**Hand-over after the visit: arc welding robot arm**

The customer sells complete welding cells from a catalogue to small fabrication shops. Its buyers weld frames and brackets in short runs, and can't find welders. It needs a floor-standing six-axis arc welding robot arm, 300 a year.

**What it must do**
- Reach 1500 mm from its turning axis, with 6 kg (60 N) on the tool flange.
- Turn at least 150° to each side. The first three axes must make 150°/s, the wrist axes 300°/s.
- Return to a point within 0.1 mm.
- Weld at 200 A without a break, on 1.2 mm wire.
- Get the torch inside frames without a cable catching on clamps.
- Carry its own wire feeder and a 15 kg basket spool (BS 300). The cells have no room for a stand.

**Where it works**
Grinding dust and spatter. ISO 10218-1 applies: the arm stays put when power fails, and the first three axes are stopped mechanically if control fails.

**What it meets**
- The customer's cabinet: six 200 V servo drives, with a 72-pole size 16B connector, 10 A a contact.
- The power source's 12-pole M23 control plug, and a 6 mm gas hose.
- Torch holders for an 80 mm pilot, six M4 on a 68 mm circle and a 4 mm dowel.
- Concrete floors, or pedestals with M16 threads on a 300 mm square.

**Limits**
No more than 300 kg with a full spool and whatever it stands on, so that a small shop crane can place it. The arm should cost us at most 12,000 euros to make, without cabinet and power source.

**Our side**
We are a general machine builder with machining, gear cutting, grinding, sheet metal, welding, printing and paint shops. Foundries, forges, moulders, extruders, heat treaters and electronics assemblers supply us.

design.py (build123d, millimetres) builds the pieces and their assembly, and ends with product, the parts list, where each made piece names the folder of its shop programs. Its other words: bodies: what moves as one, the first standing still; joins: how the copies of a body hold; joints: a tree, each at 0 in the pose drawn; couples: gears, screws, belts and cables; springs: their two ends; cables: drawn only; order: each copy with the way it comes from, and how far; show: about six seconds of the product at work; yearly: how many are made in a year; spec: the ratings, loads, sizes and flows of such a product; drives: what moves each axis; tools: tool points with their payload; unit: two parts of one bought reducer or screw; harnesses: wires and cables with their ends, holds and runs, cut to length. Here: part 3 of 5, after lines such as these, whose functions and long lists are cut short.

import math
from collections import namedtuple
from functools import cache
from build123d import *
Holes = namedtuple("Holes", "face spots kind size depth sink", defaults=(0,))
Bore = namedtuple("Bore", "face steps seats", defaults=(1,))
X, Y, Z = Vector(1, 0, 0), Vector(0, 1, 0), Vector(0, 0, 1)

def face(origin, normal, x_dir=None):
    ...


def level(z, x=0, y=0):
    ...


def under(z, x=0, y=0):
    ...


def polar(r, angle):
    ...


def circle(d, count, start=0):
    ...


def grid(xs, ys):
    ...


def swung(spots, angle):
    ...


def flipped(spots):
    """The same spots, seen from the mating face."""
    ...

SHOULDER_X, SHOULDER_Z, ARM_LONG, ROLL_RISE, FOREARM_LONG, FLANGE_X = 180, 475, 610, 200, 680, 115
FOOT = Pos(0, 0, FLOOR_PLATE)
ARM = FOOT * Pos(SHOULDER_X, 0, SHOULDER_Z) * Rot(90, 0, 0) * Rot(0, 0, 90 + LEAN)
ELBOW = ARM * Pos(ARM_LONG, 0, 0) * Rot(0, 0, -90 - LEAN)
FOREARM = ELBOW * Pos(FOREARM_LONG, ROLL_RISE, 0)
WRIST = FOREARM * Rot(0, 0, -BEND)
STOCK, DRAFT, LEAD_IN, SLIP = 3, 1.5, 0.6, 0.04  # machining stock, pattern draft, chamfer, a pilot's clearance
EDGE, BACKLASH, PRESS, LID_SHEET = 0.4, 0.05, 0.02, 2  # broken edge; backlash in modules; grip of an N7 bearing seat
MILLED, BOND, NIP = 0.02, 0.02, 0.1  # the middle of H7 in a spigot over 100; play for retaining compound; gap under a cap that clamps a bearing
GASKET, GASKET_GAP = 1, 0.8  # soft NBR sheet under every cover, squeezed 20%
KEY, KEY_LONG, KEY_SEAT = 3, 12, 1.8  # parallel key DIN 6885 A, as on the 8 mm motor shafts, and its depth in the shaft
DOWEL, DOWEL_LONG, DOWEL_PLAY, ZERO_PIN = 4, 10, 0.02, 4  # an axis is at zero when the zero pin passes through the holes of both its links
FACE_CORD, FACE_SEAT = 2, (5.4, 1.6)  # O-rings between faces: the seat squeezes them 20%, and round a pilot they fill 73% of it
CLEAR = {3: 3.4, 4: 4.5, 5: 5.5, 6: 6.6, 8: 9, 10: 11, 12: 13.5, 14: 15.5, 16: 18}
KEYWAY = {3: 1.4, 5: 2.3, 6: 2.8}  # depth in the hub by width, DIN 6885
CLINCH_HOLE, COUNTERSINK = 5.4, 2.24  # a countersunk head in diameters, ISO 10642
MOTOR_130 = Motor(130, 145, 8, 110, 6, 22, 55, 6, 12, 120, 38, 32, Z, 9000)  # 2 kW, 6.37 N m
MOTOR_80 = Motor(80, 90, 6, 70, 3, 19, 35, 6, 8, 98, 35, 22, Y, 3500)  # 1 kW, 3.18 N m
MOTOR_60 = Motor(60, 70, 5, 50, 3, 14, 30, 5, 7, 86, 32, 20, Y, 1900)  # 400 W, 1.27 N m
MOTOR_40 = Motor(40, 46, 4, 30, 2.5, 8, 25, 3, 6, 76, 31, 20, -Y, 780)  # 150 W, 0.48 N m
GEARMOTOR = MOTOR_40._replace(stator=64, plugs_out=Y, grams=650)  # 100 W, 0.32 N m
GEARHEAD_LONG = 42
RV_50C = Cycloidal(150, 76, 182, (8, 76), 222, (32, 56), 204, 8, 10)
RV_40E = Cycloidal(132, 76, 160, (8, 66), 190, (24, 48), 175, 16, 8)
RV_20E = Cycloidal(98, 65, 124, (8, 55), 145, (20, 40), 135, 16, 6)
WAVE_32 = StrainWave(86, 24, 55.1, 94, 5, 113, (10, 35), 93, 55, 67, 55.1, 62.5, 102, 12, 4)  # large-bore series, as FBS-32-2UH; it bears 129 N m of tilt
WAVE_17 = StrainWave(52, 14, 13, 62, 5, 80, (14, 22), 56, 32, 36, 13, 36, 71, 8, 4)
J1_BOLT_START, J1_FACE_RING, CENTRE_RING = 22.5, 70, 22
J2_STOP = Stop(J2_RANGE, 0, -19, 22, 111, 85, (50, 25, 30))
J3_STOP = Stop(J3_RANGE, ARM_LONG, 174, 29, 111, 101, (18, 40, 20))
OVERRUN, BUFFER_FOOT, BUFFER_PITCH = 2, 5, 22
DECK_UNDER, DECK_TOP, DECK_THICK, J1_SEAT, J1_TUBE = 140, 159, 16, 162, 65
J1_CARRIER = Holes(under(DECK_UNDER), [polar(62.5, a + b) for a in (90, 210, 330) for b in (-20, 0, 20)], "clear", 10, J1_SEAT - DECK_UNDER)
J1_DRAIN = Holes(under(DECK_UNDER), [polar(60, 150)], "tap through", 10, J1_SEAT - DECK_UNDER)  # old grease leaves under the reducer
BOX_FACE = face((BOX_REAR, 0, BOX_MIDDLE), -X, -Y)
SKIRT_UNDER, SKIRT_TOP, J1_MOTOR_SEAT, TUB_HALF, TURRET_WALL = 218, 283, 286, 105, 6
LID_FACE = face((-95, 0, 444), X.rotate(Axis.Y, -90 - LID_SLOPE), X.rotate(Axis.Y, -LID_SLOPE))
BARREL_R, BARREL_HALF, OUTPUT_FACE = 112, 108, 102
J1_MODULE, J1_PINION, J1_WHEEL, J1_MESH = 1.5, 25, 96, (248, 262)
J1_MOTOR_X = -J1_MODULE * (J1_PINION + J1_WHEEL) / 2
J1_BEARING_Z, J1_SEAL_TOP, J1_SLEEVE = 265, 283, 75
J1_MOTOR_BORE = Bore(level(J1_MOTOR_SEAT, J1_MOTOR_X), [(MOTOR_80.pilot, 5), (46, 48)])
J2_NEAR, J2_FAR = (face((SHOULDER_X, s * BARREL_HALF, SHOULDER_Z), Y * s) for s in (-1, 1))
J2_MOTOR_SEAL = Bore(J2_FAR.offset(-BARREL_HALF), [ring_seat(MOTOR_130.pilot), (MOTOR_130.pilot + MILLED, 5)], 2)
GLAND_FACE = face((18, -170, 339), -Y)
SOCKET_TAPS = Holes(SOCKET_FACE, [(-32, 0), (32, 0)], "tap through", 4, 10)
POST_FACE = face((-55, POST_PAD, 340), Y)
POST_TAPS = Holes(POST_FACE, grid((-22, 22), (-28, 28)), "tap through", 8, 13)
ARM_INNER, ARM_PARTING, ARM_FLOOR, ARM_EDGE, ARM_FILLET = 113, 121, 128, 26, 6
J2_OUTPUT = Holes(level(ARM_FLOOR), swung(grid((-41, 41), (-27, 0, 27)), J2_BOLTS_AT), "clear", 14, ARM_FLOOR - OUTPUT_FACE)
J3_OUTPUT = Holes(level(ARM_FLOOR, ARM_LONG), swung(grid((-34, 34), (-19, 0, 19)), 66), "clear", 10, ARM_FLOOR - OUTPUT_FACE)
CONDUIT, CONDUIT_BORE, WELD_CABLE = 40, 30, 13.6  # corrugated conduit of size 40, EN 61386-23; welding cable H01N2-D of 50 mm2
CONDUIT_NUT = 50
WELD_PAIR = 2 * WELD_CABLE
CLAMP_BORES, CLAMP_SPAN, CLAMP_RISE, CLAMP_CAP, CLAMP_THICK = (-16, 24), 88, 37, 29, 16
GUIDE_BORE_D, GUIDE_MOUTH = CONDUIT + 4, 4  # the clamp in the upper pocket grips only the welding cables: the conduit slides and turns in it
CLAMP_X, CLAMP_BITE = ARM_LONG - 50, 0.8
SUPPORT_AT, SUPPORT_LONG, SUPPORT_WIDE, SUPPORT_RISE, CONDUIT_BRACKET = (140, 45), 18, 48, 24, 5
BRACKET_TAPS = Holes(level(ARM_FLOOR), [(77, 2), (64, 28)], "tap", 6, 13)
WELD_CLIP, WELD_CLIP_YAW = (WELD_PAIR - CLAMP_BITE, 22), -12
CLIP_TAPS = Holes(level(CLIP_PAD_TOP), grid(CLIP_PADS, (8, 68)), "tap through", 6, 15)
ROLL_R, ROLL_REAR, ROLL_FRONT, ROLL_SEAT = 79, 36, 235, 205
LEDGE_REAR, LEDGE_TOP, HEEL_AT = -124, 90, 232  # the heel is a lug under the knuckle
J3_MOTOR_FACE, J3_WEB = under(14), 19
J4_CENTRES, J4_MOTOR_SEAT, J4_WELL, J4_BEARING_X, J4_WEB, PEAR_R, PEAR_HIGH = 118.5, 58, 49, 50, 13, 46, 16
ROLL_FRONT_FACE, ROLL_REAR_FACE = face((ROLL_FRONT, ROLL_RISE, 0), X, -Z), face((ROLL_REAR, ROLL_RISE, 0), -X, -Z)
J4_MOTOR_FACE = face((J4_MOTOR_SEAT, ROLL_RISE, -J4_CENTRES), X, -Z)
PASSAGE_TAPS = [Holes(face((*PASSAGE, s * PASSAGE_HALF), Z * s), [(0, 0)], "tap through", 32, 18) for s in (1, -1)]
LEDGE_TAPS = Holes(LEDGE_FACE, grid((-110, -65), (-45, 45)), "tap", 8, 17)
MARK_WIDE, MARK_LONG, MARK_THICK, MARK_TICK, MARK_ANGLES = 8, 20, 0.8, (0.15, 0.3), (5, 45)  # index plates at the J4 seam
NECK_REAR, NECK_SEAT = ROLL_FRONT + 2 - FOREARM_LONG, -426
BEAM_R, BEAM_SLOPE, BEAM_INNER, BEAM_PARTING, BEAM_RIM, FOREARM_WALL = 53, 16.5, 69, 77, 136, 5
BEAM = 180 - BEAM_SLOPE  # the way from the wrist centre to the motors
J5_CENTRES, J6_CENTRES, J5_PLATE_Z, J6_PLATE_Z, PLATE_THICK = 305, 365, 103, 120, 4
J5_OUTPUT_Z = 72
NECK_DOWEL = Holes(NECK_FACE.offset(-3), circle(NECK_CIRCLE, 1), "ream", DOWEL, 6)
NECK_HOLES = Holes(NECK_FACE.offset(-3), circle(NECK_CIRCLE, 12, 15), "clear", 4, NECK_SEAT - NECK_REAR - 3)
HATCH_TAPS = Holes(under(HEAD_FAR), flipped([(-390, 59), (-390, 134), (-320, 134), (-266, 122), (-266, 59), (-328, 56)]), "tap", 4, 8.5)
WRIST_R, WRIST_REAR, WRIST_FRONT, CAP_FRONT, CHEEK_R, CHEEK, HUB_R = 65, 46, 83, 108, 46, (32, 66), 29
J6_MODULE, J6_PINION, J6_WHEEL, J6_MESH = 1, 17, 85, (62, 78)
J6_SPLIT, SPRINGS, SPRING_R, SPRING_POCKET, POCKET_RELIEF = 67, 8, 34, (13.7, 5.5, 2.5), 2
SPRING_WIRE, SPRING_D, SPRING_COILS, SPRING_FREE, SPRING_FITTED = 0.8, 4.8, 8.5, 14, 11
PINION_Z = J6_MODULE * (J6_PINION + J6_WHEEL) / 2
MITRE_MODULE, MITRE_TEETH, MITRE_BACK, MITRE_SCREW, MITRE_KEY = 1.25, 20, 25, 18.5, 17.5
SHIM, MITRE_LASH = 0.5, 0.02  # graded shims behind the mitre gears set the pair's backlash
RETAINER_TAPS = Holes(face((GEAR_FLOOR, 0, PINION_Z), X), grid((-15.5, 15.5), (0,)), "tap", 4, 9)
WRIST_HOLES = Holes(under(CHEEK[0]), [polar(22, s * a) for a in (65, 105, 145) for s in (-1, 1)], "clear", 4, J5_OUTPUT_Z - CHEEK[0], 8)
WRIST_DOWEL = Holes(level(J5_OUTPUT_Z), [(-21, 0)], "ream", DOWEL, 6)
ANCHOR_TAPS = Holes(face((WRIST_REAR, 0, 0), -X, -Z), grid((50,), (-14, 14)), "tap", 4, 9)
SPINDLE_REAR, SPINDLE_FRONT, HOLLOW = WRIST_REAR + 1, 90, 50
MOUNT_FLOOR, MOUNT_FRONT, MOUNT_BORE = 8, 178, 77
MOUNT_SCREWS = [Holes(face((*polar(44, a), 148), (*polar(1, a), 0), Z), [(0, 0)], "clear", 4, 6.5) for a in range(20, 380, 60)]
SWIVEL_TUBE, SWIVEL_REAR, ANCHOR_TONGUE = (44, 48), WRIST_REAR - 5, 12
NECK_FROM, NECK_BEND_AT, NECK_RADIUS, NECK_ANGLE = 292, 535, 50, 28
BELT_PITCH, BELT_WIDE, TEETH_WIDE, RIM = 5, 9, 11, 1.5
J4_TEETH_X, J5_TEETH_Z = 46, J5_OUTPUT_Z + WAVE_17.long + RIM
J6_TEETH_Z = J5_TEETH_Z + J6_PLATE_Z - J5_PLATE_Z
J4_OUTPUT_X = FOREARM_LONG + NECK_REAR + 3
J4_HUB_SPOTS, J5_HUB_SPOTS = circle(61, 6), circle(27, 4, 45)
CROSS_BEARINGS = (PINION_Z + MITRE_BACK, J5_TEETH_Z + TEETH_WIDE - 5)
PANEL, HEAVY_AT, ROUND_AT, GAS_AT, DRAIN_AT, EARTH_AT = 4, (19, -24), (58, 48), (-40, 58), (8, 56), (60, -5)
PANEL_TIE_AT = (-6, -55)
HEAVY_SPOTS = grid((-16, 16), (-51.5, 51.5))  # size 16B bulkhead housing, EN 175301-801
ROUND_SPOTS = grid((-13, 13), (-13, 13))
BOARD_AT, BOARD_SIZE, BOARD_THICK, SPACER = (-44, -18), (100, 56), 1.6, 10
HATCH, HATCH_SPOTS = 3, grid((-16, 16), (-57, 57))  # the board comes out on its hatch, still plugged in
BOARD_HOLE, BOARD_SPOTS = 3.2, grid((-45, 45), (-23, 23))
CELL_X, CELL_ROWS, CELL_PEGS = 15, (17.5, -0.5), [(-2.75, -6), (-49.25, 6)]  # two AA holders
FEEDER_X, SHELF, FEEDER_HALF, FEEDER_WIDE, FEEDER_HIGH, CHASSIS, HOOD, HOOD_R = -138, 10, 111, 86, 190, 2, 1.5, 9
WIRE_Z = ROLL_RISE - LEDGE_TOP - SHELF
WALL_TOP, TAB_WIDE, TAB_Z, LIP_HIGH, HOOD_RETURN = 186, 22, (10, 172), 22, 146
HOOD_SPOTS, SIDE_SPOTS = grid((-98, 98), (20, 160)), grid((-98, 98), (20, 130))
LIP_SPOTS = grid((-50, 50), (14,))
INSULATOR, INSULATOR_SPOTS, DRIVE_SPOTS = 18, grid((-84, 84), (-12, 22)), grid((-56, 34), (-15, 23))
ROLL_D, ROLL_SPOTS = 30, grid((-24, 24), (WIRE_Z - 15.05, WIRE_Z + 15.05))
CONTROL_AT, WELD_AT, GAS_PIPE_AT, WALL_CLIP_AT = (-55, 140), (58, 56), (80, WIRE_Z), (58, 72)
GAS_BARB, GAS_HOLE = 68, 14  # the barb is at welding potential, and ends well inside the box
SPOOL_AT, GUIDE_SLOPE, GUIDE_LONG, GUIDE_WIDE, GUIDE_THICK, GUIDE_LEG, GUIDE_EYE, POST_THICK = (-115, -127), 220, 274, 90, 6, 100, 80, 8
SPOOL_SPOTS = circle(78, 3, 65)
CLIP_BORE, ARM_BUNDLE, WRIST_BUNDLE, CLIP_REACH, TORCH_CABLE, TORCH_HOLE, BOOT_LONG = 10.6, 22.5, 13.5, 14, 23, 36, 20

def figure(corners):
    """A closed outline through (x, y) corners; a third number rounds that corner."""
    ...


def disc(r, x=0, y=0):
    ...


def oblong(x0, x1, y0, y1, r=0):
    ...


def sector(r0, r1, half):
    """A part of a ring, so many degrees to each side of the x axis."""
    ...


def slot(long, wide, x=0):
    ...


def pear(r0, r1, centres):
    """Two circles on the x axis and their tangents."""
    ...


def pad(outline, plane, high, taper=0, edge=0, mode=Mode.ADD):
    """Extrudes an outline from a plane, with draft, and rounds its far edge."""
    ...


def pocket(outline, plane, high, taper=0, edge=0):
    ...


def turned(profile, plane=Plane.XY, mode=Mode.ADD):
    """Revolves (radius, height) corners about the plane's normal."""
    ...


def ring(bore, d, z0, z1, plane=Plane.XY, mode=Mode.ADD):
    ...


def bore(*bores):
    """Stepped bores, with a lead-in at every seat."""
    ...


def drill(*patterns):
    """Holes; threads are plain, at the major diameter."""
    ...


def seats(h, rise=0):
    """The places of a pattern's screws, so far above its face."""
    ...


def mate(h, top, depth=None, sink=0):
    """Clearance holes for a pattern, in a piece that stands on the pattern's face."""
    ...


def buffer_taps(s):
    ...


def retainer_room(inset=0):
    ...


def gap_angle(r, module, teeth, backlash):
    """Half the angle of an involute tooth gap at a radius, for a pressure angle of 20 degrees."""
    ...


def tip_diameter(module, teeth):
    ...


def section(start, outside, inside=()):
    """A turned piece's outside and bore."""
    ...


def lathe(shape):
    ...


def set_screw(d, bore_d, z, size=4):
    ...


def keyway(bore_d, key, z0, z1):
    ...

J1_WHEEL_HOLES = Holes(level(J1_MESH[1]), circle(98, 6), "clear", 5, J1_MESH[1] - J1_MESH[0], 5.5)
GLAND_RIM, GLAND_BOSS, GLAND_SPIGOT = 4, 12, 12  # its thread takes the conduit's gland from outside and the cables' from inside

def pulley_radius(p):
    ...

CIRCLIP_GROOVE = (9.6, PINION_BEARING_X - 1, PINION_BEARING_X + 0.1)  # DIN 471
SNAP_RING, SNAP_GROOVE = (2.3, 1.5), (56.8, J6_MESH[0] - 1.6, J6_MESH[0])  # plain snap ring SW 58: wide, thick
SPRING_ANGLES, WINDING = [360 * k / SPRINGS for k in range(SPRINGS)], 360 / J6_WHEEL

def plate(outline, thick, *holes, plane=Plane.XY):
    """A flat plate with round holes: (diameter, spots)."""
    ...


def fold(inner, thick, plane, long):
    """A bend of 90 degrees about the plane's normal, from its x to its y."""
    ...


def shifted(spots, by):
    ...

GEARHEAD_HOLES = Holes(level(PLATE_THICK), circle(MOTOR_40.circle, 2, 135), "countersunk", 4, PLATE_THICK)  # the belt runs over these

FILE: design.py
def make_bearing_retainer():
    """A fork that passes over the J6 pinion's teeth and clamps its bearing's outer ring."""
    with BuildPart() as part:
        plate(retainer_room(1), LID_SHEET, (CLEAR[4], RETAINER_TAPS.spots), (tip_diameter(J6_MODULE, J6_PINION) + 0.4, [(0, 0)]))
    return part.part


def make_swivel_anchor():
    """Its tongue enters a window in the swivel's tube, and keeps it from turning with J6."""
    half = [(SWIVEL_TUBE[0] / 2, ANCHOR_TONGUE / 2), (30, ANCHOR_TONGUE / 2, 4), (45, 20, 4), (56, 20, 4)]
    with BuildPart() as part:
        plate(figure(half + [(x, -y, *r) for x, y, *r in half[::-1]]), LID_SHEET, (CLEAR[4], ANCHOR_TAPS.spots))
    return part.part


def clamp_holes(high):
    return Holes(face((0, -high, CLAMP_THICK / 2), -Y), grid((-CLAMP_SPAN / 2, CLAMP_SPAN / 2), (0,)), "clear", 6, high)


CLAMP_PLATE, CLAMP_HALF = 4, CLAMP_SPAN / 2 + 6


def clamp_blank(high):
    with BuildPart() as part:
        plate(figure([(-CLAMP_HALF, 0), (-CLAMP_HALF, -high, 1.5), (CLAMP_HALF, -high, 1.5), (CLAMP_HALF, 0)]), CLAMP_THICK, *[(d, [(x, 0)]) for d, x in zip((GUIDE_BORE_D, WELD_PAIR - CLAMP_BITE), CLAMP_BORES)])
    return part.part


def make_clamp_half(high):
    """Saddle or strap of the clamp for the conduit and the welding cables, which run along z."""
    r, mouth = GUIDE_BORE_D / 2, GUIDE_BORE_D / 2 + GUIDE_MOUTH + 1
    with BuildPart() as part:
        add(clamp_blank(high))
        turned([(0, -1), (mouth, -1), (mouth, 0), (r, 0, GUIDE_MOUTH), (r, CLAMP_THICK, GUIDE_MOUTH), (mouth, CLAMP_THICK), (mouth, CLAMP_THICK + 1), (0, CLAMP_THICK + 1)], level(0, CLAMP_BORES[0]), Mode.SUBTRACT)
        drill(clamp_holes(high))
    return part.part


SUPPORT_TAPS = Holes(under(0), grid((0,), (-16, 16)), "tap", 5, 7.5)
SUPPORT_HOLES = Holes(under(0, *SUPPORT_AT), SUPPORT_TAPS.spots, "countersunk", 5, CONDUIT_BRACKET)


def make_conduit_bracket():
    (x, y), (near, far), long, wide = SUPPORT_AT, BRACKET_TAPS.spots, SUPPORT_LONG / 2 + 1, SUPPORT_WIDE / 2 + 1
    corners = [(near[0] - 6, near[1] - 12), (x + long, y - wide - 2), (x + long, y + wide), (x - long, y + wide), (far[0] - 15, far[1] + 6)]
    with BuildPart() as part:
        plate(figure([(*corner, 6) for corner in corners]), CONDUIT_BRACKET, (CLEAR[6], BRACKET_TAPS.spots))
        drill(SUPPORT_HOLES)
    return part.part


def make_clamp_plate():
    with BuildPart() as part:
        plate(oblong(-CLAMP_THICK / 2, CLAMP_THICK / 2, -CLAMP_HALF, CLAMP_HALF, 3), CLAMP_PLATE, (CLEAR[6], grid((0,), (-CLAMP_SPAN / 2, CLAMP_SPAN / 2))))
    return part.part


SHELF_SPOTS = shifted(LEDGE_TAPS.spots, (-FEEDER_X, 0))
SHELF_TAPS = Holes(level(SHELF), INSULATOR_SPOTS, "tap through", 6, SHELF)


def make_feeder_shelf():
    with BuildPart() as part:
        plate(oblong(-104, 92, -62, 62, 6), SHELF, (10, SHELF_SPOTS))
        drill(SHELF_TAPS)
    return part.part


WALL_HALF = FEEDER_WIDE - 2 * CHASSIS


def wall_plane(side):
    return Plane.YZ.offset(side * FEEDER_HALF - CHASSIS * (side > 0))


def wall_holes(side):
    return [(TORCH_HOLE, [(0, WIRE_Z)]), (CLEAR[4], LIP_SPOTS), (CLEAR[6], [WALL_CLIP_AT])] if side > 0 else [(12.5, [(0, WIRE_Z)]), (20.5, [CONTROL_AT])]


def tab_holes(side):
    spots = {-1: HOOD_SPOTS, 1: flipped(SIDE_SPOTS + HOOD_SPOTS[1::2])}
    return [Holes(face((0, s * FEEDER_WIDE, 0), Y * s), [p for p in spots[s] if p[0] * side > 0], "drill", CLINCH_HOLE, CHASSIS + 1) for s in (-1, 1)]


def end_wall(side, foot):
    """An end wall of the feeder, with a tab folded in at each edge."""
    t, x = CHASSIS, side * (FEEDER_HALF - 2 * CHASSIS)
    plate(figure([(-WALL_HALF, foot), (WALL_HALF, foot), (WALL_HALF, WALL_TOP, 6), (-WALL_HALF, WALL_TOP, 6)]), t, *wall_holes(side), plane=wall_plane(side))
    for s in (-1, 1):
        fold(t, t, face((x, s * WALL_HALF, TAB_Z[0]), Z, X * side if s == side else Y * s), TAB_Z[1] - TAB_Z[0])
        plate(oblong(x, side * (FEEDER_HALF - TAB_WIDE), *TAB_Z), t, plane=Plane.XZ.offset(-s * FEEDER_WIDE - t * (s < 0)))


LIP_X = FEEDER_HALF - CHASSIS
LIP_HOLES = Holes(face((LIP_X, 0, 0), X), LIP_SPOTS, "drill", CLINCH_HOLE, CHASSIS + 1)
LIP_HALF = WALL_HALF - 6
CHASSIS_HOLES = [(16, SHELF_SPOTS), (CLEAR[6], INSULATOR_SPOTS)]
CHASSIS_FLOOR = [(2 * CHASSIS - FEEDER_HALF, WALL_HALF), (LIP_X - 14, WALL_HALF), (LIP_X - 8, LIP_HALF), (LIP_X - 2 * CHASSIS, LIP_HALF)]

def make_feeder_chassis():
    t = CHASSIS
    with BuildPart() as part:
        plate(figure(CHASSIS_FLOOR + flipped(CHASSIS_FLOOR)[::-1]), t, *CHASSIS_HOLES)
        fold(t, t, face((2 * t - FEEDER_HALF, -WALL_HALF, 2 * t), Y, -Z), 2 * WALL_HALF)
        end_wall(-1, 2 * t)
        fold(t, t, face((LIP_X - 2 * t, -LIP_HALF, 2 * t), Y, X), 2 * LIP_HALF)
        plate(oblong(-LIP_HALF, LIP_HALF, 2 * t, LIP_HIGH), t, plane=Plane.YZ.offset(LIP_X - t))
        drill(LIP_HOLES, *tab_holes(-1))
    return part.part


def make_feeder_front():
    with BuildPart() as part:
        end_wall(1, 0)
        drill(*tab_holes(1))
    return part.part


def make_feeder_hood():
    y, z = FEEDER_WIDE - HOOD_R, FEEDER_HIGH - HOOD - HOOD_R
    with BuildPart() as part:
        plate(oblong(-FEEDER_HALF, FEEDER_HALF, -y, y), HOOD, plane=level(FEEDER_HIGH - HOOD))
        fold(HOOD_R, HOOD, face((-FEEDER_HALF, y, z), X, Y), 2 * FEEDER_HALF)
        fold(HOOD_R, HOOD, face((-FEEDER_HALF, -y, z), X, Z), 2 * FEEDER_HALF)
        plate(oblong(-FEEDER_HALF, FEEDER_HALF, 0, z), HOOD, (5, HOOD_SPOTS), plane=Plane.XZ.offset(FEEDER_WIDE))
        plate(oblong(-FEEDER_HALF, FEEDER_HALF, HOOD_RETURN, z), HOOD, (5, HOOD_SPOTS[1::2]), plane=Plane.XZ.offset(-FEEDER_WIDE - HOOD))
    return part.part


def make_feeder_side():
    with BuildPart() as part:
        plate(oblong(-FEEDER_HALF, FEEDER_HALF, 0, HOOD_RETURN - 0.5, 1), HOOD, (5, SIDE_SPOTS), (40.5, [WELD_AT]), (GAS_HOLE, [GAS_PIPE_AT]))
    return part.part


INSULATOR_HOLES = [Holes(level(INSULATOR), INSULATOR_SPOTS, "clear", 6, INSULATOR), Holes(level(INSULATOR), DRIVE_SPOTS, "tap", 5, 11.5)]  # blind: the drive's screws are live


def make_insulator():
    """Keeps the welding current off the castings and their bearings."""
    with BuildPart() as part:
        plate(oblong(-94, 94, -23, 33, 5), INSULATOR)
        drill(*INSULATOR_HOLES)
    return part.part


POST_SPARES = [Holes(level(POST_THICK), shifted(swung(circle(d, 3, 5), GUIDE_SLOPE), SPOOL_AT), "drill", size, POST_THICK + 1) for d, size in ((78, 7), (42, 6))]  # for other makes of holder


def make_spool_post():
    reach, slope = math.hypot(*SPOOL_AT), math.degrees(math.atan2(SPOOL_AT[1], SPOOL_AT[0]))
    with BuildPart() as part:
        plate(pear(54, 48, reach).rotate(Axis.Z, slope), POST_THICK, (CLEAR[8], POST_TAPS.spots + shifted(swung(SPOOL_SPOTS, GUIDE_SLOPE), SPOOL_AT)))
        drill(*POST_SPARES)
    return part.part


GUIDE_HEEL = -50


def make_guide_arm():
    t, half, knee = GUIDE_THICK, GUIDE_WIDE / 2, GUIDE_LONG - 2.5 * GUIDE_THICK
    with BuildPart() as part:
        plate(figure([(GUIDE_HEEL, -half, 20), (knee, -half), (knee, half), (GUIDE_HEEL, half, 20)]), t, (CLEAR[8], SPOOL_SPOTS))
        fold(1.5 * t, t, face((knee, -half, 2.5 * t), Y, X), GUIDE_WIDE)
        plate(oblong(-half, half, 2.5 * t, GUIDE_LEG), t, (12.5, [(0, GUIDE_EYE)]), plane=Plane.YZ.offset(GUIDE_LONG - t))
    return part.part


def make_battery_board():
    long, wide = BOARD_SIZE
    with BuildPart() as part:
        plate(oblong(-long / 2, long / 2, -wide / 2, wide / 2), BOARD_THICK, (BOARD_HOLE, BOARD_SPOTS), *[(2.6, shifted(CELL_PEGS, (CELL_X, y))) for y in CELL_ROWS])
    return part.part


# ================================================================ bought drives
def motor_section(m):
    half = m.frame / 2
    return oblong(-half, half, -half, half, m.frame / 10).cut(*[disc(1.2 * m.screw + 3, x, y) for x, y in circle(m.circle + 6, 4, 45)], *[disc(m.frame / 7, x, y) for x, y in grid((-half, half), (-half, half))]).face()


def motor_socket(m, encoder):
    """The mouth of the power or the encoder socket, and its half width."""
    half = {130: 9 if encoder else 15, 40: 5}.get(m.frame, 9 if encoder else 12)
    z = -m.stator - m.brake * encoder
    if m.plugs_out == Z:
        return face((m.frame / 2 + half, m.frame * (0.2 if encoder else -0.03 if m.frame > 100 else -0.2), z - 2), Z), half
    return face((m.frame / 2 + half, 8 * m.plugs_out.Y, z - max(11, half + 2)), m.plugs_out), half


def socket_block(m, encoder):
    mouth, half = motor_socket(m, encoder)
    pad(oblong(-half - m.frame / 5, half, -half - 1, half + 1, half / 2), mouth.offset(-14), 14)


def make_motor_stator(m):
    half = m.frame / 2
    with BuildPart() as part:
        pad(motor_section(m), level(-m.stator), m.stator - m.flange)
        plate(oblong(-half, half, -half, half, m.frame / 7), m.flange, (CLEAR[m.screw], circle(m.circle, 4, 45)), plane=level(-m.flange))
        ring(0, m.pilot - SLIP, 0, m.pilot_high)
        r = m.shaft / 2 + 2.03
        turned([(0, 9), (r, 9), (r, -m.flange - 4), (half / 2, -m.flange - 4), (half / 2, 8 - m.stator), (r, 8 - m.stator), (r, -m.stator), (0, -m.stator)], mode=Mode.SUBTRACT)
    return part.part


def make_motor_rotor(m):
    r, core, brake = m.shaft / 2, m.frame / 4 - 0.5, -m.stator - m.brake / 2
    with BuildPart() as part:
        turned([(0, m.shaft_long), (r - 0.01, m.shaft_long), (r - 0.01, m.pilot_high + 1), (r + 2, m.pilot_high + 1), (r + 2, -m.flange - 4.1), (core, -m.flange - 4.1), (core, 8.1 - m.stator), (r + 2, 8.1 - m.stator),
                (r + 2, brake + 2), (m.frame / 3, brake + 2), (m.frame / 3, brake - 2), (3, brake - 2), (3, -m.stator - m.brake - 8), (0, -m.stator - m.brake - 8)])
        pad(oblong(0, r + KEYWAY[m.key] - 0.3, 0.01 - m.key / 2, m.key / 2 - 0.01), level(m.pilot_high + 5), m.shaft_long - m.pilot_high - 7)
    return part.part


def make_motor_brake(m):
    middle = -m.stator - m.brake / 2
    with BuildPart() as part:
        plate(motor_section(m), m.brake, (m.shaft + 5, [(0, 0)]), plane=level(-m.stator - m.brake))
        socket_block(m, False)
        ring(0, m.frame * 2 / 3 + 1, middle - 2.2, middle + 2.2, mode=Mode.SUBTRACT)
    return part.part


def make_motor_encoder(m):
    with BuildPart() as part:
        pad(disc(m.frame * 0.42), under(-m.stator - m.brake), m.encoder, edge=3)
        socket_block(m, True)
        pocket(disc(3.5), under(-m.stator - m.brake), 9)
    return part.part


def make_gearhead():
    with BuildPart() as part:
        pad(oblong(-21, 21, -21, 21, 4), under(0), GEARHEAD_LONG)
        ring(0, GEARMOTOR.pilot - SLIP, 0, GEARMOTOR.pilot_high)
        turned([(0, 3), (6.03, 3), (6.03, -10), (15, -10), (15, -GEARHEAD_LONG), (0, -GEARHEAD_LONG)], mode=Mode.SUBTRACT)
        drill(GEARHEAD_TAPS)
    return part.part


def make_gearhead_shaft():
    m = GEARMOTOR
    with BuildPart() as part:
        lathe(section(-28, [(28, -10.1), (12, m.pilot_high + 1), (m.shaft - 0.02, m.shaft_long)]))
        ring(0, 11, -28, m.shaft_long - GEARHEAD_LONG + 0.5, mode=Mode.SUBTRACT)
        pad(oblong(0, m.shaft / 2 + KEYWAY[m.key] - 0.3, 0.01 - m.key / 2, m.key / 2 - 0.01), level(8), 15)
    return part.part


# Reducers stand on their output face, with z inward.
GEARHEAD_TAPS = Holes(level(0), swung(GEARHEAD_HOLES.spots, 90), "tap", 4, 8)
OUTPUT_TAPS = {RV_50C: Holes(under(0), J1_CARRIER.spots, "tap", 10, 21), RV_40E: Holes(under(0), J2_OUTPUT.spots, "tap", 14, 23), RV_20E: Holes(under(0), J3_OUTPUT.spots, "tap", 10, 17),
               WAVE_32: Holes(under(0), NECK_HOLES.spots, "tap", 4, 8), WAVE_17: Holes(under(0), WRIST_HOLES.spots, "tap", 4, 9.5)}
SLEEVE_TAPS = Holes(level(J1_MESH[0] - J1_SEAT), J1_WHEEL_HOLES.spots, "tap through", 5, 9)
SEAL_CORD, MAIN_BEARING = 2.5, (7, 12)


def o_ring_z(unit):
    return unit.flange_ends[1] + 7


def make_cycloidal_case(u):
    (z0, z1), (f0, f1), (deep, wide) = u.case_ends, u.flange_ends, MAIN_BEARING
    r, race, groove = (u.case - SLIP) / 2, u.output / 2 + deep, o_ring_z(u)
    with BuildPart() as part:
        turned([(race, z0), (r, z0), (r, f0), (u.flange / 2, f0), (u.flange / 2, f1), (r, f1), (r, groove - 1.7), (u.case / 2 - 2, groove - 1.7), (u.case / 2 - 2, groove + 1.7), (r, groove + 1.7), (r, z1), (race, z1),
                (race, z1 - wide), (race - 3, z1 - wide), (race - 3, z0 + wide), (race, z0 + wide)])
        drill(Holes(level(f1), circle(u.circle, u.bolts, J1_BOLT_START * (u == RV_50C)), "clear", u.screw, f1 - f0))
    return part.part


def make_main_bearing(u):
    with BuildPart() as part:
        ring(u.output + 0.04, u.output + 2 * MAIN_BEARING[0], 0, MAIN_BEARING[1])
    return part.part


def make_cycloidal_output(u, m=None):
    """The carrier, with its cranks and discs."""
    r, z0, z1 = (u.output - SLIP) / 2, u.case_ends[0] + MAIN_BEARING[1] + 0.05, u.case_ends[1] - MAIN_BEARING[1] - 0.05
    inside = [(m.shaft / 2 + 7, u.long), (m.shaft / 2 + 7, 40), (9.5, 40), (9.5, 0)] if m else [(37.55, u.long), (37.55, 30), (33.5, 30), (33.5, 0)]
    with BuildPart() as part:
        turned([(r, 0), (r, z0), (r + 3.5, z0), (r + 3.5, z1), (r, z1), (r, u.long), *inside])
        drill(OUTPUT_TAPS[u])
        if u == RV_50C:  # grease way from the discs to the output face
            (x, y), = J1_DRAIN.spots
            drill(Holes(under(0), J1_DRAIN.spots, "drill", 8, u.long / 2 + 4))
            ring(0, 7, 0, r, face((x, -y, u.long / 2), (x, -y, 0), Z), Mode.SUBTRACT)
    return part.part


def input_screw(m):
    return set_screw(m.shaft + 12, m.shaft, m.pilot_high + 9, 5)


def make_input_gear(m, long):
    with BuildPart() as part:
        lathe(section(m.pilot_high + 1, [(m.shaft + 12, m.shaft_long + 5), (18, long)]))
        ring(0, m.shaft, 0, m.shaft_long + 1, mode=Mode.SUBTRACT)
        keyway(m.shaft, m.key, 0, m.shaft_long)
        drill(input_screw(m))
    return part.part


def make_j1_sleeve():
    top, flange = J1_BEARING_Z + 10 - J1_SEAT, J1_MESH[0] - J1_SEAT
    with BuildPart() as part:
        lathe(section(30.1, [(J1_SLEEVE, flange - 9), (112, flange), (J1_SLEEVE - BOND, top)], [(67, top)]))
        drill(SLEEVE_TAPS)
    return part.part


def race(u):
    """Radii and ends of a strain wave unit's crossed-roller bearing."""
    return u.output / 2 + 0.02, (u.output + u.nose) / 4 + 0.5, u.nose_from + 1, u.output_long - 1


def make_wave_case(u):
    (f0, f1), (_, r, z0, z1) = u.flange_ends, race(u)
    nose, tail, room = (u.nose - SLIP) / 2, (u.tail - SLIP) / 2, u.hub / 2 + 7
    with BuildPart() as part:
        turned([(r, u.nose_from), (nose, u.nose_from), (nose, f0), (u.flange / 2, f0), (u.flange / 2, f1), (tail, f1), (tail, u.tail_to), (u.hub / 2 + 0.04, u.tail_to), (u.hub / 2 + 0.04, u.tail_to - 4), (room, u.tail_to - 4),
                (room, u.output_long + 1), (u.output / 2 + 1, u.output_long + 1), (u.output / 2 + 1, z1), (r, z1)])
        drill(Holes(level(f1), circle(u.circle, u.bolts), "clear", u.screw, f1 - f0))
    return part.part


def make_wave_bearing(u):
    r0, r1, z0, z1 = race(u)
    middle = (z0 + z1) / 2
    with BuildPart() as part:
        turned([(r0, z0), (r1, z0), (r1, z1), (r0, z1), (r0, middle + 1.55), (r0 + 1.55, middle), (r0, middle - 1.55)])
    return part.part


def make_flexspline(u):
    """Output flange with its thin toothed cup."""
    r, middle, cup = (u.output - SLIP) / 2, sum(race(u)[2:]) / 2, u.hub / 2 + 5.5
    with BuildPart() as part:
        turned([(u.bore / 2, 0), (r, 0), (r, middle - 1.5), (r + 1.5, middle), (r, middle + 1.5), (r, u.output_long), (cup + 1, u.output_long), (cup + 1, u.tail_to - 5), (cup, u.tail_to - 5), (cup, u.output_long), (u.bore / 2, u.output_long)])
        if u == WAVE_17:  # the cross shaft's bearing slides into its seat and is bonded; the shoulder takes the mitre gear's thrust
            bore(Bore(under(0), [(18, CROSS_BEARINGS[0] - J5_OUTPUT_Z - 1), (16 + BOND, CROSS_BEARINGS[0] - J5_OUTPUT_Z + 5)]))
        drill(OUTPUT_TAPS[u], (WRIST_DOWEL if u == WAVE_17 else NECK_DOWEL)._replace(face=under(0), size=DOWEL + DOWEL_PLAY))
    return part.part


HUB_TAPS = {WAVE_32: Holes(level(WAVE_32.long), J4_HUB_SPOTS, "tap", 3, 7), WAVE_17: Holes(level(WAVE_17.long), J5_HUB_SPOTS, "tap", 3, 8.5)}


def make_wave_generator(u):
    with BuildPart() as part:
        inside = [(u.hub_bore, u.long - 3), (u.hub_bore + 4, u.long)] if u == WAVE_17 else [(u.hub_bore, u.long)]
        lathe(section(u.output_long + 0.1, [(u.hub, u.tail_to - 13), (u.hub + 10, u.tail_to - 4.1), (u.hub, u.long)], inside))
        drill(HUB_TAPS[u])
    return part.part


def make_belt(large, small, centres):
    r0, r1 = pulley_radius(large), pulley_radius(small)
    with BuildPart() as part:
        pad(pear(r0 + 1.7, r1 + 1.7, centres), level(1), BELT_WIDE)
        pocket(pear(r0, r1, centres), level(1), BELT_WIDE)
    return part.part


def make_mitre_gear():
    """The pitch cone's apex is the origin."""
    m, pitch = MITRE_MODULE, MITRE_MODULE * MITRE_TEETH / 2
    cone, slant, toe = pitch * math.sqrt(2), math.sqrt(0.5), 0.7
    back = Plane((0, 0, 2 * pitch), (1, 0, -1), (1, 0, 1))
    flank = [polar(r, gap_angle(r, m, 2 * cone / m, MITRE_LASH / 2)) for r in (cone + k * m for k in (-1.25, -0.6, 0, 0.6, 1.3))]
    heel = back * figure(flank + flipped(flank)[::-1])
    with BuildPart() as gap:
        loft([Face(Wire.make_polygon([Vector(v) * f for v in heel.outer_wire().vertices().sort_by(heel.outer_wire())])) for f in (toe - 0.1, 1.1)], ruled=True)
    tip, root = (pitch + m * slant, pitch - m * slant), (pitch - 1.7 * m * slant, pitch + 1.7 * m * slant)
    with BuildPart() as part:
        turned([(4, root[1] * toe), (root[0] * toe, root[1] * toe), (tip[0] * toe, tip[1] * toe), tip, root, (8, root[1]), (8, MITRE_BACK - 3), (7, MITRE_BACK - 3), (7, MITRE_BACK - SHIM), (4, MITRE_BACK - SHIM)])
        keyway(8, KEY, 0, MITRE_BACK)
        drill(MITRE_TAP)
        with PolarLocations(0, MITRE_TEETH, 90 / MITRE_TEETH):
            add(gap.part, mode=Mode.SUBTRACT)
    return part.part


MITRE_TAP = set_screw(16, 8, MITRE_SCREW)


# ================================================================ standard parts
def hexagon(across):
    return figure(circle(across / math.cos(math.radians(30)), 6))


def make_cap_screw(d, long):  # ISO 4762
    head, key = {3: (5.5, 2.5), 4: (7, 3), 5: (8.5, 4), 6: (10, 5), 8: (13, 6), 10: (16, 8), 14: (21, 12)}[d]
    with BuildPart() as part:
        turned([(0, -long), (d / 2 - 0.4, -long), (d / 2, 0.4 - long), (d / 2, 0), (head / 2, 0), (head / 2, 0.9 * d), (head / 2 - 0.1 * d, d), (0, d)])
        pocket(hexagon(key), level(0.45 * d), d)
    return part.part


def make_button_screw(d, long):  # ISO 7380
    head, key = {4: (7.6, 2.5), 5: (9.5, 3)}[d]
    with BuildPart() as part:
        turned([(0, -long), (d / 2 - 0.4, -long), (d / 2, 0.4 - long), (d / 2, 0), (head / 2, 0), (head / 2, 0.1 * d), (0.42 * head, 0.3 * d), (0.4 * d, 0.55 * d), (0, 0.55 * d)])
        pocket(hexagon(key), level(0.2 * d), d)
    return part.part


def make_flat_screw(d, long):  # ISO 10642
    head = COUNTERSINK * d / 2
    with BuildPart() as part:
        turned([(0, -long), (d / 2 - 0.4, -long), (d / 2, 0.4 - long), (d / 2, d / 2 - head), (head, 0), (0, 0)])
        pocket(hexagon({4: 2.5, 5: 3}[d]), under(0), 0.44 * d)
    return part.part


def make_set_screw(d, long):  # ISO 4026
    with BuildPart() as part:
        turned([(0, -long), (d / 2 - 0.45, -long), (d / 2, 0.45 - long), (d / 2, 0), (0, 0)])
        pocket(hexagon(d / 2), under(0), 0.39 * long)
    return part.part


def make_hex_bolt(d, long, across, head):  # ISO 4017
    with BuildPart() as part:
        pad(hexagon(across), level(0), head)
        ring(0, d, -long, 0)
    return part.part


def make_nut(d, across, high):
    with BuildPart() as part:
        plate(hexagon(across), high, (d, [(0, 0)]))
    return part.part


def make_ring(bore_d, d, high):
    with BuildPart() as part:
        ring(bore_d, d, 0, high)
    return part.part


def make_key():
    with BuildPart() as part:
        pad(slot(KEY_LONG, KEY), level(0), KEY)
    return part.part


def make_circlip():  # DIN 471
    with BuildPart() as part:
        pad(sector(CIRCLIP_GROOVE[0] / 2, 6.6, 165), level(0), 1)
    return part.part


def make_snap_ring():
    wide, thick = SNAP_RING
    with BuildPart() as part:
        pad(sector(SNAP_GROOVE[0] / 2, SNAP_GROOVE[0] / 2 + wide, 175), level(0), thick)
    return part.part


def make_bearing_ring(bore_d, d, wide, outer):
    split_d = bore_d + (d - bore_d) * (0.32 if d < 30 else 0.42)
    with BuildPart() as part:
        ring(*((split_d + 0.1, d) if outer else (bore_d, split_d)), 0, wide)
    return part.part


def make_lip_seal(shaft, d, wide):  # DIN 3760
    r0, r1 = shaft / 2, d / 2 + 0.1
    with BuildPart() as part:
        turned([(r0 + 1.5, 0), (r1, 0), (r1, wide), (r1 - 2, wide), (r1 - 2, 2), (r0 + 3, 2), (r0 + 2, wide - 1), (r0 - 0.15, wide - 1.5), (r0 - 0.15, wide - 2.5)])
    return part.part


def make_o_ring(inside, cord=FACE_CORD):
    with BuildPart() as part:
        Torus((inside + cord) / 2, cord / 2)
    return part.part


def make_clinch_nut():
    with BuildPart() as part:
        ring(4, 7.9, 0, 2)
        ring(4, CLINCH_HOLE, -0.9, 0)
    return part.part


def make_tube_end_bush():
    r = HOLLOW / 2
    with BuildPart() as part:
        turned([(r - 1.5, -10), (r - 0.5, -10), (r + 0.3, -7), (r, -7), (r, -5), (r + 0.3, -3), (r, -3), (r, 0), (r + 1.4, 0), (r + 1.4, 2.5), (r - 1.5, 2.5, 2)])
    return part.part


def make_torch_boot():
    r, hole = TORCH_CABLE / 2, TORCH_HOLE / 2
    with BuildPart() as part:
        turned([(r, BOOT_LONG), (r + 1.5, BOOT_LONG), (r + 2, 8), (hole - 2, 3), (hole + 3, 3, 1), (hole + 3, 0), (hole, 0), (hole, -CHASSIS), (hole + 2, -CHASSIS), (hole + 1, -CHASSIS - 2), (hole - 2, -CHASSIS - 2), (r, 8)])
    return part.part


def make_buffer(d, high, stud, stud_long):
    with BuildPart() as part:
        turned([(0, -stud_long), (stud / 2, -stud_long), (stud / 2, 0), (d / 2, 0), (d / 2 - 0.5, high, 1.5), (0, high)])
    return part.part


def make_block_buffer(s):
    long, wide, high = s.buffer
    with BuildPart() as part:
        pad(oblong(-wide / 2, wide / 2, -long / 2, long / 2, 2), level(0), high, edge=1)
        drill(mate(buffer_taps(s)[0], high, sink=high - BUFFER_FOOT))
    return part.part


def make_gland(thread, across, high, grip):
    with BuildPart() as part:
        pad(hexagon(across), level(0), 7)
        turned([(0, -11), (thread / 2, -11), (thread / 2, 1), (across / 2 - 1, 1), (across / 2 - 1, high, 2), (0, high)])
        ring(0, min(grip, thread - 6), -11, high, mode=Mode.SUBTRACT)
        ring(0, grip, 4, high, mode=Mode.SUBTRACT)
    return part.part


def make_grommet(bore_d, hole, wall):
    r = hole / 2
    with BuildPart() as part:
        turned([(bore_d / 2, 3), (r + 3, 3, 1), (r + 3, 0), (r, 0), (r, -wall), (r + 2, -wall), (r + 1, -wall - 3), (bore_d / 2, -wall - 3)])
    return part.part


def clip_eye(bore_d, reach=CLIP_REACH):
    return face((reach, 0, bore_d / 2 + 2), Y)


def make_cable_clip(bore_d, reach=CLIP_REACH):
    with BuildPart() as part:
        plate(oblong(-7, reach, -7, 7, 2), 2, (CLEAR[6], [(0, 0)]))
        ring(bore_d, bore_d + 3.6, -7, 7, clip_eye(bore_d, reach))
    return part.part


SUPPORT_EYE = face((0, 0, SUPPORT_RISE), -X, Z)


def make_conduit_support():
    """Its lid is hinged and snaps shut; a rib in its bore takes the conduit's corrugation."""
    r = SUPPORT_WIDE / 2
    with BuildPart() as part:
        plate(figure([(-SUPPORT_RISE, -r), (r - 1, -r, r - 2), (r - 1, r, r - 2), (-SUPPORT_RISE, r)]), SUPPORT_LONG, (CONDUIT - CLAMP_BITE, [(0, 0)]), plane=SUPPORT_EYE.offset(-SUPPORT_LONG / 2))
        for place in seats(SUPPORT_TAPS):
            pocket(disc(SUPPORT_TAPS.size / 2), Plane(place * FLIP), SUPPORT_TAPS.depth)
    return part.part


TWIN_EYE = face((0, CONDUIT_NUT / 2 + 7, 21), (-1, 0, -1), Y)


def make_twin_clip():
    with BuildPart() as part:
        ring(CONDUIT_NUT - 2, CONDUIT_NUT + 2, 14, 28)
        ring(CLIP_BORE, CLIP_BORE + 3.6, -7, 7, TWIN_EYE)
    return part.part


def make_spacer():
    with BuildPart() as part:
        pad(hexagon(5.5), level(0), SPACER)
        ring(0, 3, -HATCH, 0)
        ring(0, 3, SPACER - 7, SPACER, mode=Mode.SUBTRACT)
    return part.part


INSERT, HEAVY_HIGH, HOOD_TOP, ROUND_PLUG, FEEDER_PLUG, FEEDER_PIN, GAS_FITTING, NIPPLE = 14, 29, 105, 70, 46, -6, 46, 16


def make_heavy_socket():
    with BuildPart() as part:
        plate(oblong(-22, 22, -57, 57, 4), 4, (CLEAR[4], HEAVY_SPOTS))
        pad(oblong(-21.5, 21.5, -46.5, 46.5, 4), level(4), HEAVY_HIGH - 4)
        pocket(oblong(-17, 17, -42, 42, 2), level(0), HEAVY_HIGH)
        for side in (-1, 1):  # locking levers
            for y in (-32, 32):
                pad(pear(8, 6, 26), face((side * 21.5, y, 16), X * side, Z), 3)
                ring(0, 9, 0, 7, face((side * 21.5, y, 16), X * side))
    return part.part


def make_crimp_insert():
    with BuildPart() as part:
        pad(oblong(-17, 17, -42, 42, 2), level(-INSERT), INSERT + HEAVY_HIGH)
    return part.part


def saddle_clamp(z, half, size):
    """The two ears and screws of a plug's cable clamp."""
    pad(oblong(-1.5 * size, 1.5 * size, -half - size - 1, half + size + 1, 1), level(z - size - 1), 2 * size + 2)
    for y in (-half, half):
        pad(disc(0.9 * size), face((1.5 * size, y, z), X), 0.7 * size, edge=1)


def make_heavy_plug():
    with BuildPart() as part:
        pad(oblong(-21.4, 21.4, -46.5, 46.5, 7), level(HEAVY_HIGH), 26)  # collar
        pad(oblong(-20.6, 20.6, -45.7, 45.7, 7), level(HEAVY_HIGH), HOOD_TOP - HEAVY_HIGH, 1, 4)
        pad(hexagon(34), level(HOOD_TOP), 10)
        pad(disc(16), level(HOOD_TOP + 10), 14, edge=3)
        saddle_clamp(HOOD_TOP + 17, 19, 4)
    return part.part


def make_round_socket():
    with BuildPart() as part:
        plate(oblong(-17, 17, -17, 17, 3), 3, (CLEAR[3], ROUND_SPOTS))
        lathe(section(-INSERT, [(21, 1), (23, 16)]))
    return part.part


def make_round_plug():
    with BuildPart() as part:
        lathe(section(9, [(28, 32), (22, 52), (25, 62), (15, ROUND_PLUG)]))
        saddle_clamp(57, 14, 3)
        ring(0, 23, 9, 16, mode=Mode.SUBTRACT)
    return part.part


def make_bulkhead(d, long):
    """Gas fitting, grease outlet or wire hose coupling, with an M12 stem."""
    with BuildPart() as part:
        plate(hexagon(d), 8, (4, [(0, 0)]))
        lathe(section(-16, [(12, 1), (d - 1, 0.45 * long), (d - 4, long)], [(4, long)]))
    return part.part


def make_hose_nipple():
    with BuildPart() as part:
        plate(hexagon(14), 6, (6, [(0, 0)]))
        lathe(section(-8, [(10, 1), (12, NIPPLE)], [(6, NIPPLE)]))
    return part.part


def make_feeder_socket():
    with BuildPart() as part:
        plate(oblong(-39, 39, -14, 14, 3), 4, (CLEAR[4], SOCKET_TAPS.spots))
        pad(oblong(-26, 26, -13, 13, 4), level(4), 4, edge=2)
        ring(0, 23, 8, 16, level(0, FEEDER_PIN))
        ring(0, 19, -12, 0)
    return part.part


def make_feeder_plug():
    with BuildPart() as part:
        turned([(0, 16), (11.5, 16), (11.5, 9), (14, 9), (14, 28, 4), (8, 36), (7, FEEDER_PLUG), (0, FEEDER_PLUG)])
    return part.part


# ================================================================ welding equipment
DRIVE_FOOT = CHASSIS + INSULATOR
STUDS = [(WELD_AT[0] + s * 11, 24, WELD_AT[1] - 6) for s in (-1, 1)]
DRIVE_SOCKET = (-20, *CONTROL_AT)
FEED_MOTOR_TAPS = Holes(Plane.XZ.offset(-14.2), [(-41, 67), (8, 67)], "tap", 5, 10)


def make_wire_drive():
    with BuildPart() as part:
        plate(oblong(-66, 44, -20, 30, 3), 6, (CLEAR[5], DRIVE_SPOTS), plane=level(DRIVE_FOOT))
        plate(oblong(-66, 70, DRIVE_FOOT + 4, 150, 6), 8, (CLEAR[5], FEED_MOTOR_TAPS.spots), plane=FEED_MOTOR_TAPS.face)
        for x, z in ROLL_SPOTS:  # axles with their caps
            turned([(0, 8), (5, 8), (5, -6.1), (8, -6.1), (8, -10), (0, -10)], face((x, 0, z), Y))
        for x0, x1, d in ((-92, -42, 12), (-7, 7, 13), (42, 70, 13), (68, 102, 34)):  # wire guides and torch connector
            ring(2, d + 1, x0, x1, face((0, 0, WIRE_Z), X))
        for x in (-46, 46):  # pressure arms' knobs
            turned([(0, 112), (4, 112), (4, 150), (9, 150), (9, 176, 2), (0, 176)], level(0, x, 4))
        pad(oblong(WELD_AT[0] - 18, WELD_AT[0] + 18, 13, 36, 3), level(STUDS[0][2] - 6), 6)  # welding current bar
        ring(4, 10, 10, GAS_BARB, face((GAS_PIPE_AT[0], 0, WIRE_Z), Y))
        pad(oblong(-14, 14, -14, 14, 3), face((GAS_PIPE_AT[0], 26, WIRE_Z), Y), 30)  # gas valve
        pad(oblong(DRIVE_SOCKET[0], 20, CONTROL_AT[0] - 14, 8, 3), level(CONTROL_AT[1] - 9), 18)  # terminal box
    return part.part


def make_feed_motor():
    x, z = ROLL_SPOTS[0]
    with BuildPart() as part:
        pad(oblong(x - 26, x + 44, z - 26, z + 26, 10), FEED_MOTOR_TAPS.face.offset(-46), 46)
        pad(disc(26, x + 8, 48), level(z + 20), 72, edge=4)
        drill(FEED_MOTOR_TAPS)
    return part.part


def make_feed_roll():
    with BuildPart() as part:
        turned([(5.03, -6), (ROLL_D / 2, -6), (ROLL_D / 2, -0.7), (ROLL_D / 2 - 0.7, 0), (ROLL_D / 2, 0.7), (ROLL_D / 2, 6), (5.03, 6)])
    return part.part


SENSOR_TAPS = [h._replace(face=h.face.offset((MOUNT_BORE - 88) / 2), kind="tap", depth=8) for h in MOUNT_SCREWS]
SENSOR_REAR = FLANGE_X + MOUNT_FLOOR + 8
SWIVEL_FLOOR = SENSOR_REAR - 6


def swivel_core(play=0):
    """Current, gas and the shock switch's leads pass here from the standing cable to the turning torch."""
    return [(0, SENSOR_REAR - 1), (17 + play, SENSOR_REAR - 1), (17 + play, 160 - play), (22 + play, 160 - play), (22 + play, 172 + play), (0, 172 + play)]


def make_torch_swivel():
    r0, r1 = (d / 2 for d in SWIVEL_TUBE)
    with BuildPart() as part:
        turned([(r0, SWIVEL_REAR, 1.5), (r1, SWIVEL_REAR), (r1, SENSOR_REAR - 1), (0, SENSOR_REAR - 1), (0, SWIVEL_FLOOR), (r0, SWIVEL_FLOOR)])
        turned(swivel_core())
        pocket(oblong(-ANCHOR_TONGUE / 2 - NIP, ANCHOR_TONGUE / 2 + NIP, -r1 - 1, 0), level(WRIST_REAR - LID_SHEET - NIP), LID_SHEET + 2 * NIP)
    return part.part


def make_shock_sensor():
    with BuildPart() as part:
        turned([(0, SENSOR_REAR), (MOUNT_BORE / 2 - 0.05, SENSOR_REAR), (MOUNT_BORE / 2 - 0.05, MOUNT_FRONT), (46, MOUNT_FRONT), (46, 192, 2), (43, 193), (42, 212, 4), (36, 216), (34, 238, 4), (26, 241), (24, 270), (21, NECK_FROM, 5), (0, NECK_FROM)])
        turned(swivel_core(SLIP), mode=Mode.SUBTRACT)
        drill(*SENSOR_TAPS)
    return part.part


# The torch's last straight: z along it, from the end of the bend.
TORCH_END = Pos(0, NECK_RADIUS, NECK_BEND_AT) * Rot(-NECK_ANGLE, 0, 0) * Pos(0, -NECK_RADIUS, 0)


def make_torch_neck():
    with BuildPart() as part:
        ring(8, 20, NECK_FROM, NECK_BEND_AT)
        revolve(level(NECK_BEND_AT) * (disc(10) - disc(4)).face(), Axis((0, NECK_RADIUS, NECK_BEND_AT), -X), NECK_ANGLE)
        ring(8, 20, 0, 18, Plane(TORCH_END))
    return part.part


def make_gas_nozzle():
    """With its contact tip."""
    with BuildPart() as part:
        turned([(0.7, 18), (13, 18), (13, 36), (11.5, 38), (11.5, 86), (9, 106), (8, 106), (10, 85), (10, 50), (4, 50), (3, 108), (0.7, 108)])
    return part.part


SPOOL_Z, COVER_R, COVER_SEAM = (24, 124), 163, 123
SPOOL_MIDDLE = sum(SPOOL_Z) / 2


def make_spool_spindle():
    with BuildPart() as part:
        lathe(section(0, [(96, 12), (30, 17), (20, 120)]))
        drill(SPINDLE_FOOT)
    return part.part


SPINDLE_FOOT = Holes(under(0), flipped(SPOOL_SPOTS), "tap through", 8, 12)


def make_spool_hub():
    with BuildPart() as part:
        lathe(section(17, [(84, SPOOL_Z[0]), (51.5, SPOOL_Z[1] - 1), (48, SPOOL_Z[1] + 12)], [(20.06, SPOOL_Z[1] + 12)]))
    return part.part


def make_spool_cover():
    r, z = COVER_R, COVER_SEAM
    with BuildPart() as part:
        turned([(15, 12), (r, 12, 14), (r, z - 4), (r + 0.6, z - 3), (r, z), (r - 2, z), (r - 2, 14, 12), (15, 14)])
        pocket(oblong(-38, 38, -38, 38, 6), face((*polar(r - 12, 22), SPOOL_MIDDLE), (*polar(1, 22), 0), (*polar(1, 112), 0)), 16)  # the wire's way out, from every turn of a full or empty spool
    return part.part


def make_spool_lid():
    r, z = COVER_R, COVER_SEAM
    with BuildPart() as part:
        turned([(0, 142), (r, 142, 14), (r, z + 4), (r + 2.2, z + 2), (r + 2.2, z - 9), (r + 0.8, z - 9), (r, z - 6), (r, z - 4), (r + 0.65, z - 3), (r + 0.65, z), (r - 2, z), (r - 2, 140, 12), (0, 140)])
    return part.part


def make_wire_spool():  # basket spool BS 300, ISO 544
    z0, z1 = SPOOL_Z
    with BuildPart() as part:
        ring(184, 292, z0 + 3, z1 - 3)
        for z in (z0, z1 - 4):
            ring(52, 62, z, z + 4)
            add([Rot(0, 0, a) * Solid.make_box(122, 4, 4, level(z, 28, -2)) for a in range(20, 380, 45)])
    return part.part


# ================================================================ places
FLIP = Rot(180, 0, 0)
J1_UNIT = FOOT * Pos(0, 0, J1_SEAT)
J1_PHASE = Rot(0, 0, 90 / J1_WHEEL)
J1_GEAR = FOOT * Pos(J1_MOTOR_X, 0, 0) * Rot(0, 0, 90)
J1_MOTOR = FOOT * face(J1_MOTOR_BORE.face.origin, -Z, Y).location
J2_UNIT = FOOT * face((SHOULDER_X, -OUTPUT_FACE, SHOULDER_Z), Y).location
J2_MOTOR = FOOT * face(J2_MOTOR_SEAL.face.origin, -Y, -X).location
J3_UNIT = ELBOW * under(OUTPUT_FACE).location
J3_MOTOR = ELBOW * Pos(J3_MOTOR_FACE.origin)

BUFFERS = {joint: [ARM * h.face.location for h in buffer_taps(s)] for joint, s in (("J2", J2_STOP), ("J3", J3_STOP))}
ROLL = ELBOW * face((0, ROLL_RISE, 0), X, -Z).location
J4_UNIT = ROLL * under(J4_OUTPUT_X).location
J4_MOTOR = ELBOW * J4_MOTOR_FACE.location * FLIP
J4_SMALL = J4_MOTOR * under(J4_MOTOR_SEAT - J4_TEETH_X + TEETH_WIDE).location
J4_LARGE = ROLL * Pos(0, 0, J4_TEETH_X) * Rot(0, 180, 0)
J4_SHAFT = ROLL * Rot(0, 0, 180)
INDEX_PLATES = [ROLL * Rot(0, 0, 180 - angle) * Pos(0, 0, x) for x, angle in (*grid((ROLL_FRONT - MARK_WIDE,), MARK_ANGLES), (FOREARM_LONG + NECK_REAR, MARK_ANGLES[0]))]
PEAR = ELBOW * ROLL_REAR_FACE.offset(GASKET_GAP).location
ALONG = FOREARM * Rot(0, 0, BEAM)
J5_UNIT = FOREARM * Pos(0, 0, J5_OUTPUT_Z)
PLATES = [ALONG * Pos(J5_CENTRES, 0, J5_PLATE_Z), ALONG * Pos(J6_CENTRES, 0, J6_PLATE_Z)]
J5_MOTOR, GEARHEAD = (place * Rot(0, 0, 90) for place in PLATES)
J6_MOTOR = GEARHEAD * Pos(0, 0, -GEARHEAD_LONG)
WRIST_SMALL = [place * under(J5_TEETH_Z + TEETH_WIDE - J5_PLATE_Z).location for place in (J5_MOTOR, GEARHEAD)]
J6_LARGE = WRIST * Pos(0, 0, J6_TEETH_Z)
PINION = WRIST * face((0, 0, PINION_Z), X, -Y).location
SPINDLE = WRIST * face((0, 0, 0), X, Y).location
GEAR_SPRINGS = [SPINDLE * Rot(0, 0, angle) * face((SPRING_R, -SPRING_FITTED / 2, J6_SPLIT), Y).location for angle in SPRING_ANGLES]
TORCH = SPINDLE * Rot(0, 0, 90)
ANCHOR = WRIST * ANCHOR_TAPS.face.location
COVER = FOREARM * Pos(0, 0, BEAM_RIM + GASKET_GAP)
FAR_HATCH = FOREARM * HATCH_TAPS.face.offset(GASKET_GAP).location
LID, CAP, REAR = (FOOT * seat.offset(GASKET_GAP).location for seat in (LID_FACE, J2_FAR, BOX_FACE))
REAR_HATCH = REAR * Pos(*BOARD_AT, PANEL + GASKET_GAP)
BENEATH = Pos(0, 0, -(GASKET + GASKET_GAP) / 2)  # a gasket under its cover
BOARD = REAR_HATCH * Pos(0, 0, -SPACER) * Rot(0, 0, 90) * FLIP
TIES = [REAR * Pos(*PANEL_TIE_AT) * Rot(0, 0, 90) * FLIP, FOOT * Pos(0, 0, J1_MOTOR_SEAT) * Rot(0, 0, 180)]
CLAMP = ARM * face((CLAMP_X, 0, ARM_FLOOR + CLAMP_RISE), X, Y).location
SUPPORT = ARM * Pos(*SUPPORT_AT, ARM_FLOOR + CONDUIT_BRACKET)
LOW_CLIP = ARM * seats(BRACKET_TAPS, CONDUIT_BRACKET)[0] * Rot(0, 0, WELD_CLIP_YAW - 90)
FEEDER = ELBOW * face((FEEDER_X, LEDGE_TOP + SHELF, 0), Y).location
FEEDER_SIDE = FEEDER * Plane.XZ.offset(-FEEDER_WIDE - HOOD).location
CHASSIS_NUTS, FRONT_NUTS = ([FEEDER * place * FLIP for h in patterns for place in seats(h, -CHASSIS)] for patterns in ([LIP_HOLES, *tab_holes(-1)], tab_holes(1)))
BOOT = FEEDER * face((FEEDER_HALF, 0, WIRE_Z), X).location
CONDUIT_GLANDS = [FOOT * GLAND_FACE.offset(GLAND_BOSS).location, ELBOW * PASSAGE_TAPS[0].face.location]
INNER_GLAND = FOOT * GLAND_FACE.location * under(-GLAND_SPIGOT).location
LARGE_GLANDS = [ELBOW * PASSAGE_TAPS[1].face.location, FEEDER_SIDE * Pos(*WELD_AT) * FLIP]
SMALL_GLAND = FEEDER * face((-FEEDER_HALF, *CONTROL_AT), -X).location
CLIPS = [*(ARM * place * Rot(0, 0, 90) for place in seats(CLIP_TAPS)[::2]), FEEDER * face((FEEDER_HALF, *WALL_CLIP_AT), X, Z).location]
POST = FOOT * POST_FACE.location
GUIDE = POST * Pos(*SPOOL_AT, POST_THICK) * Rot(0, 0, GUIDE_SLOPE)
HOLDER = GUIDE * Pos(0, 0, GUIDE_THICK)
COUPLINGS = [GUIDE * face((GUIDE_LONG, 0, GUIDE_EYE), X).location, FEEDER * face((-FEEDER_HALF, 0, WIRE_Z), -X).location]
ROLLS = [FEEDER * face((x, 0, z), Y).location for x, z in ROLL_SPOTS]


@cache
def screw(d, long, button=False):
    return (make_button_screw if button else make_cap_screw)(d, long)


def screws(frame, h, rise, long, button=False):
    return [frame * place * screw(h.size, long, button) for place in seats(h, rise)]


def in_seat(frame, b, below=0):
    """The place of the O-ring in a bore's seat."""
    return frame * b.face.offset(-below - FACE_SEAT[1] / 2).location


def grub(frame, shaft, z, long):
    """The place of a set screw whose tip bears on a shaft."""
    return frame * face((0, shaft / 2 + long, z), Y).location


if __name__ == "__main__":
    stator, rotor, brake, encoder = ({m.frame: make(m) for m in (MOTOR_130, MOTOR_80, MOTOR_60, MOTOR_40)} for make in (make_motor_stator, make_motor_rotor, make_motor_brake, make_motor_encoder))
    main_bearings = {u: [Pos(0, 0, z) * bearing for bearing in [make_main_bearing(u)] for z in (u.case_ends[0], u.case_ends[1] - MAIN_BEARING[1])] for u in (RV_50C, RV_40E, RV_20E)}
    small_bearings = [*(WRIST * Pos(0, 0, z) for z in CROSS_BEARINGS), PINION * Pos(0, 0, MITRE_BACK)]
    inner_688, outer_688, grub_4, grub_5, plug = make_bearing_ring(8, 16, 5, False), make_bearing_ring(8, 16, 5, True), make_set_screw(4, 5), make_set_screw(5, 6), make_set_screw(10, 10)
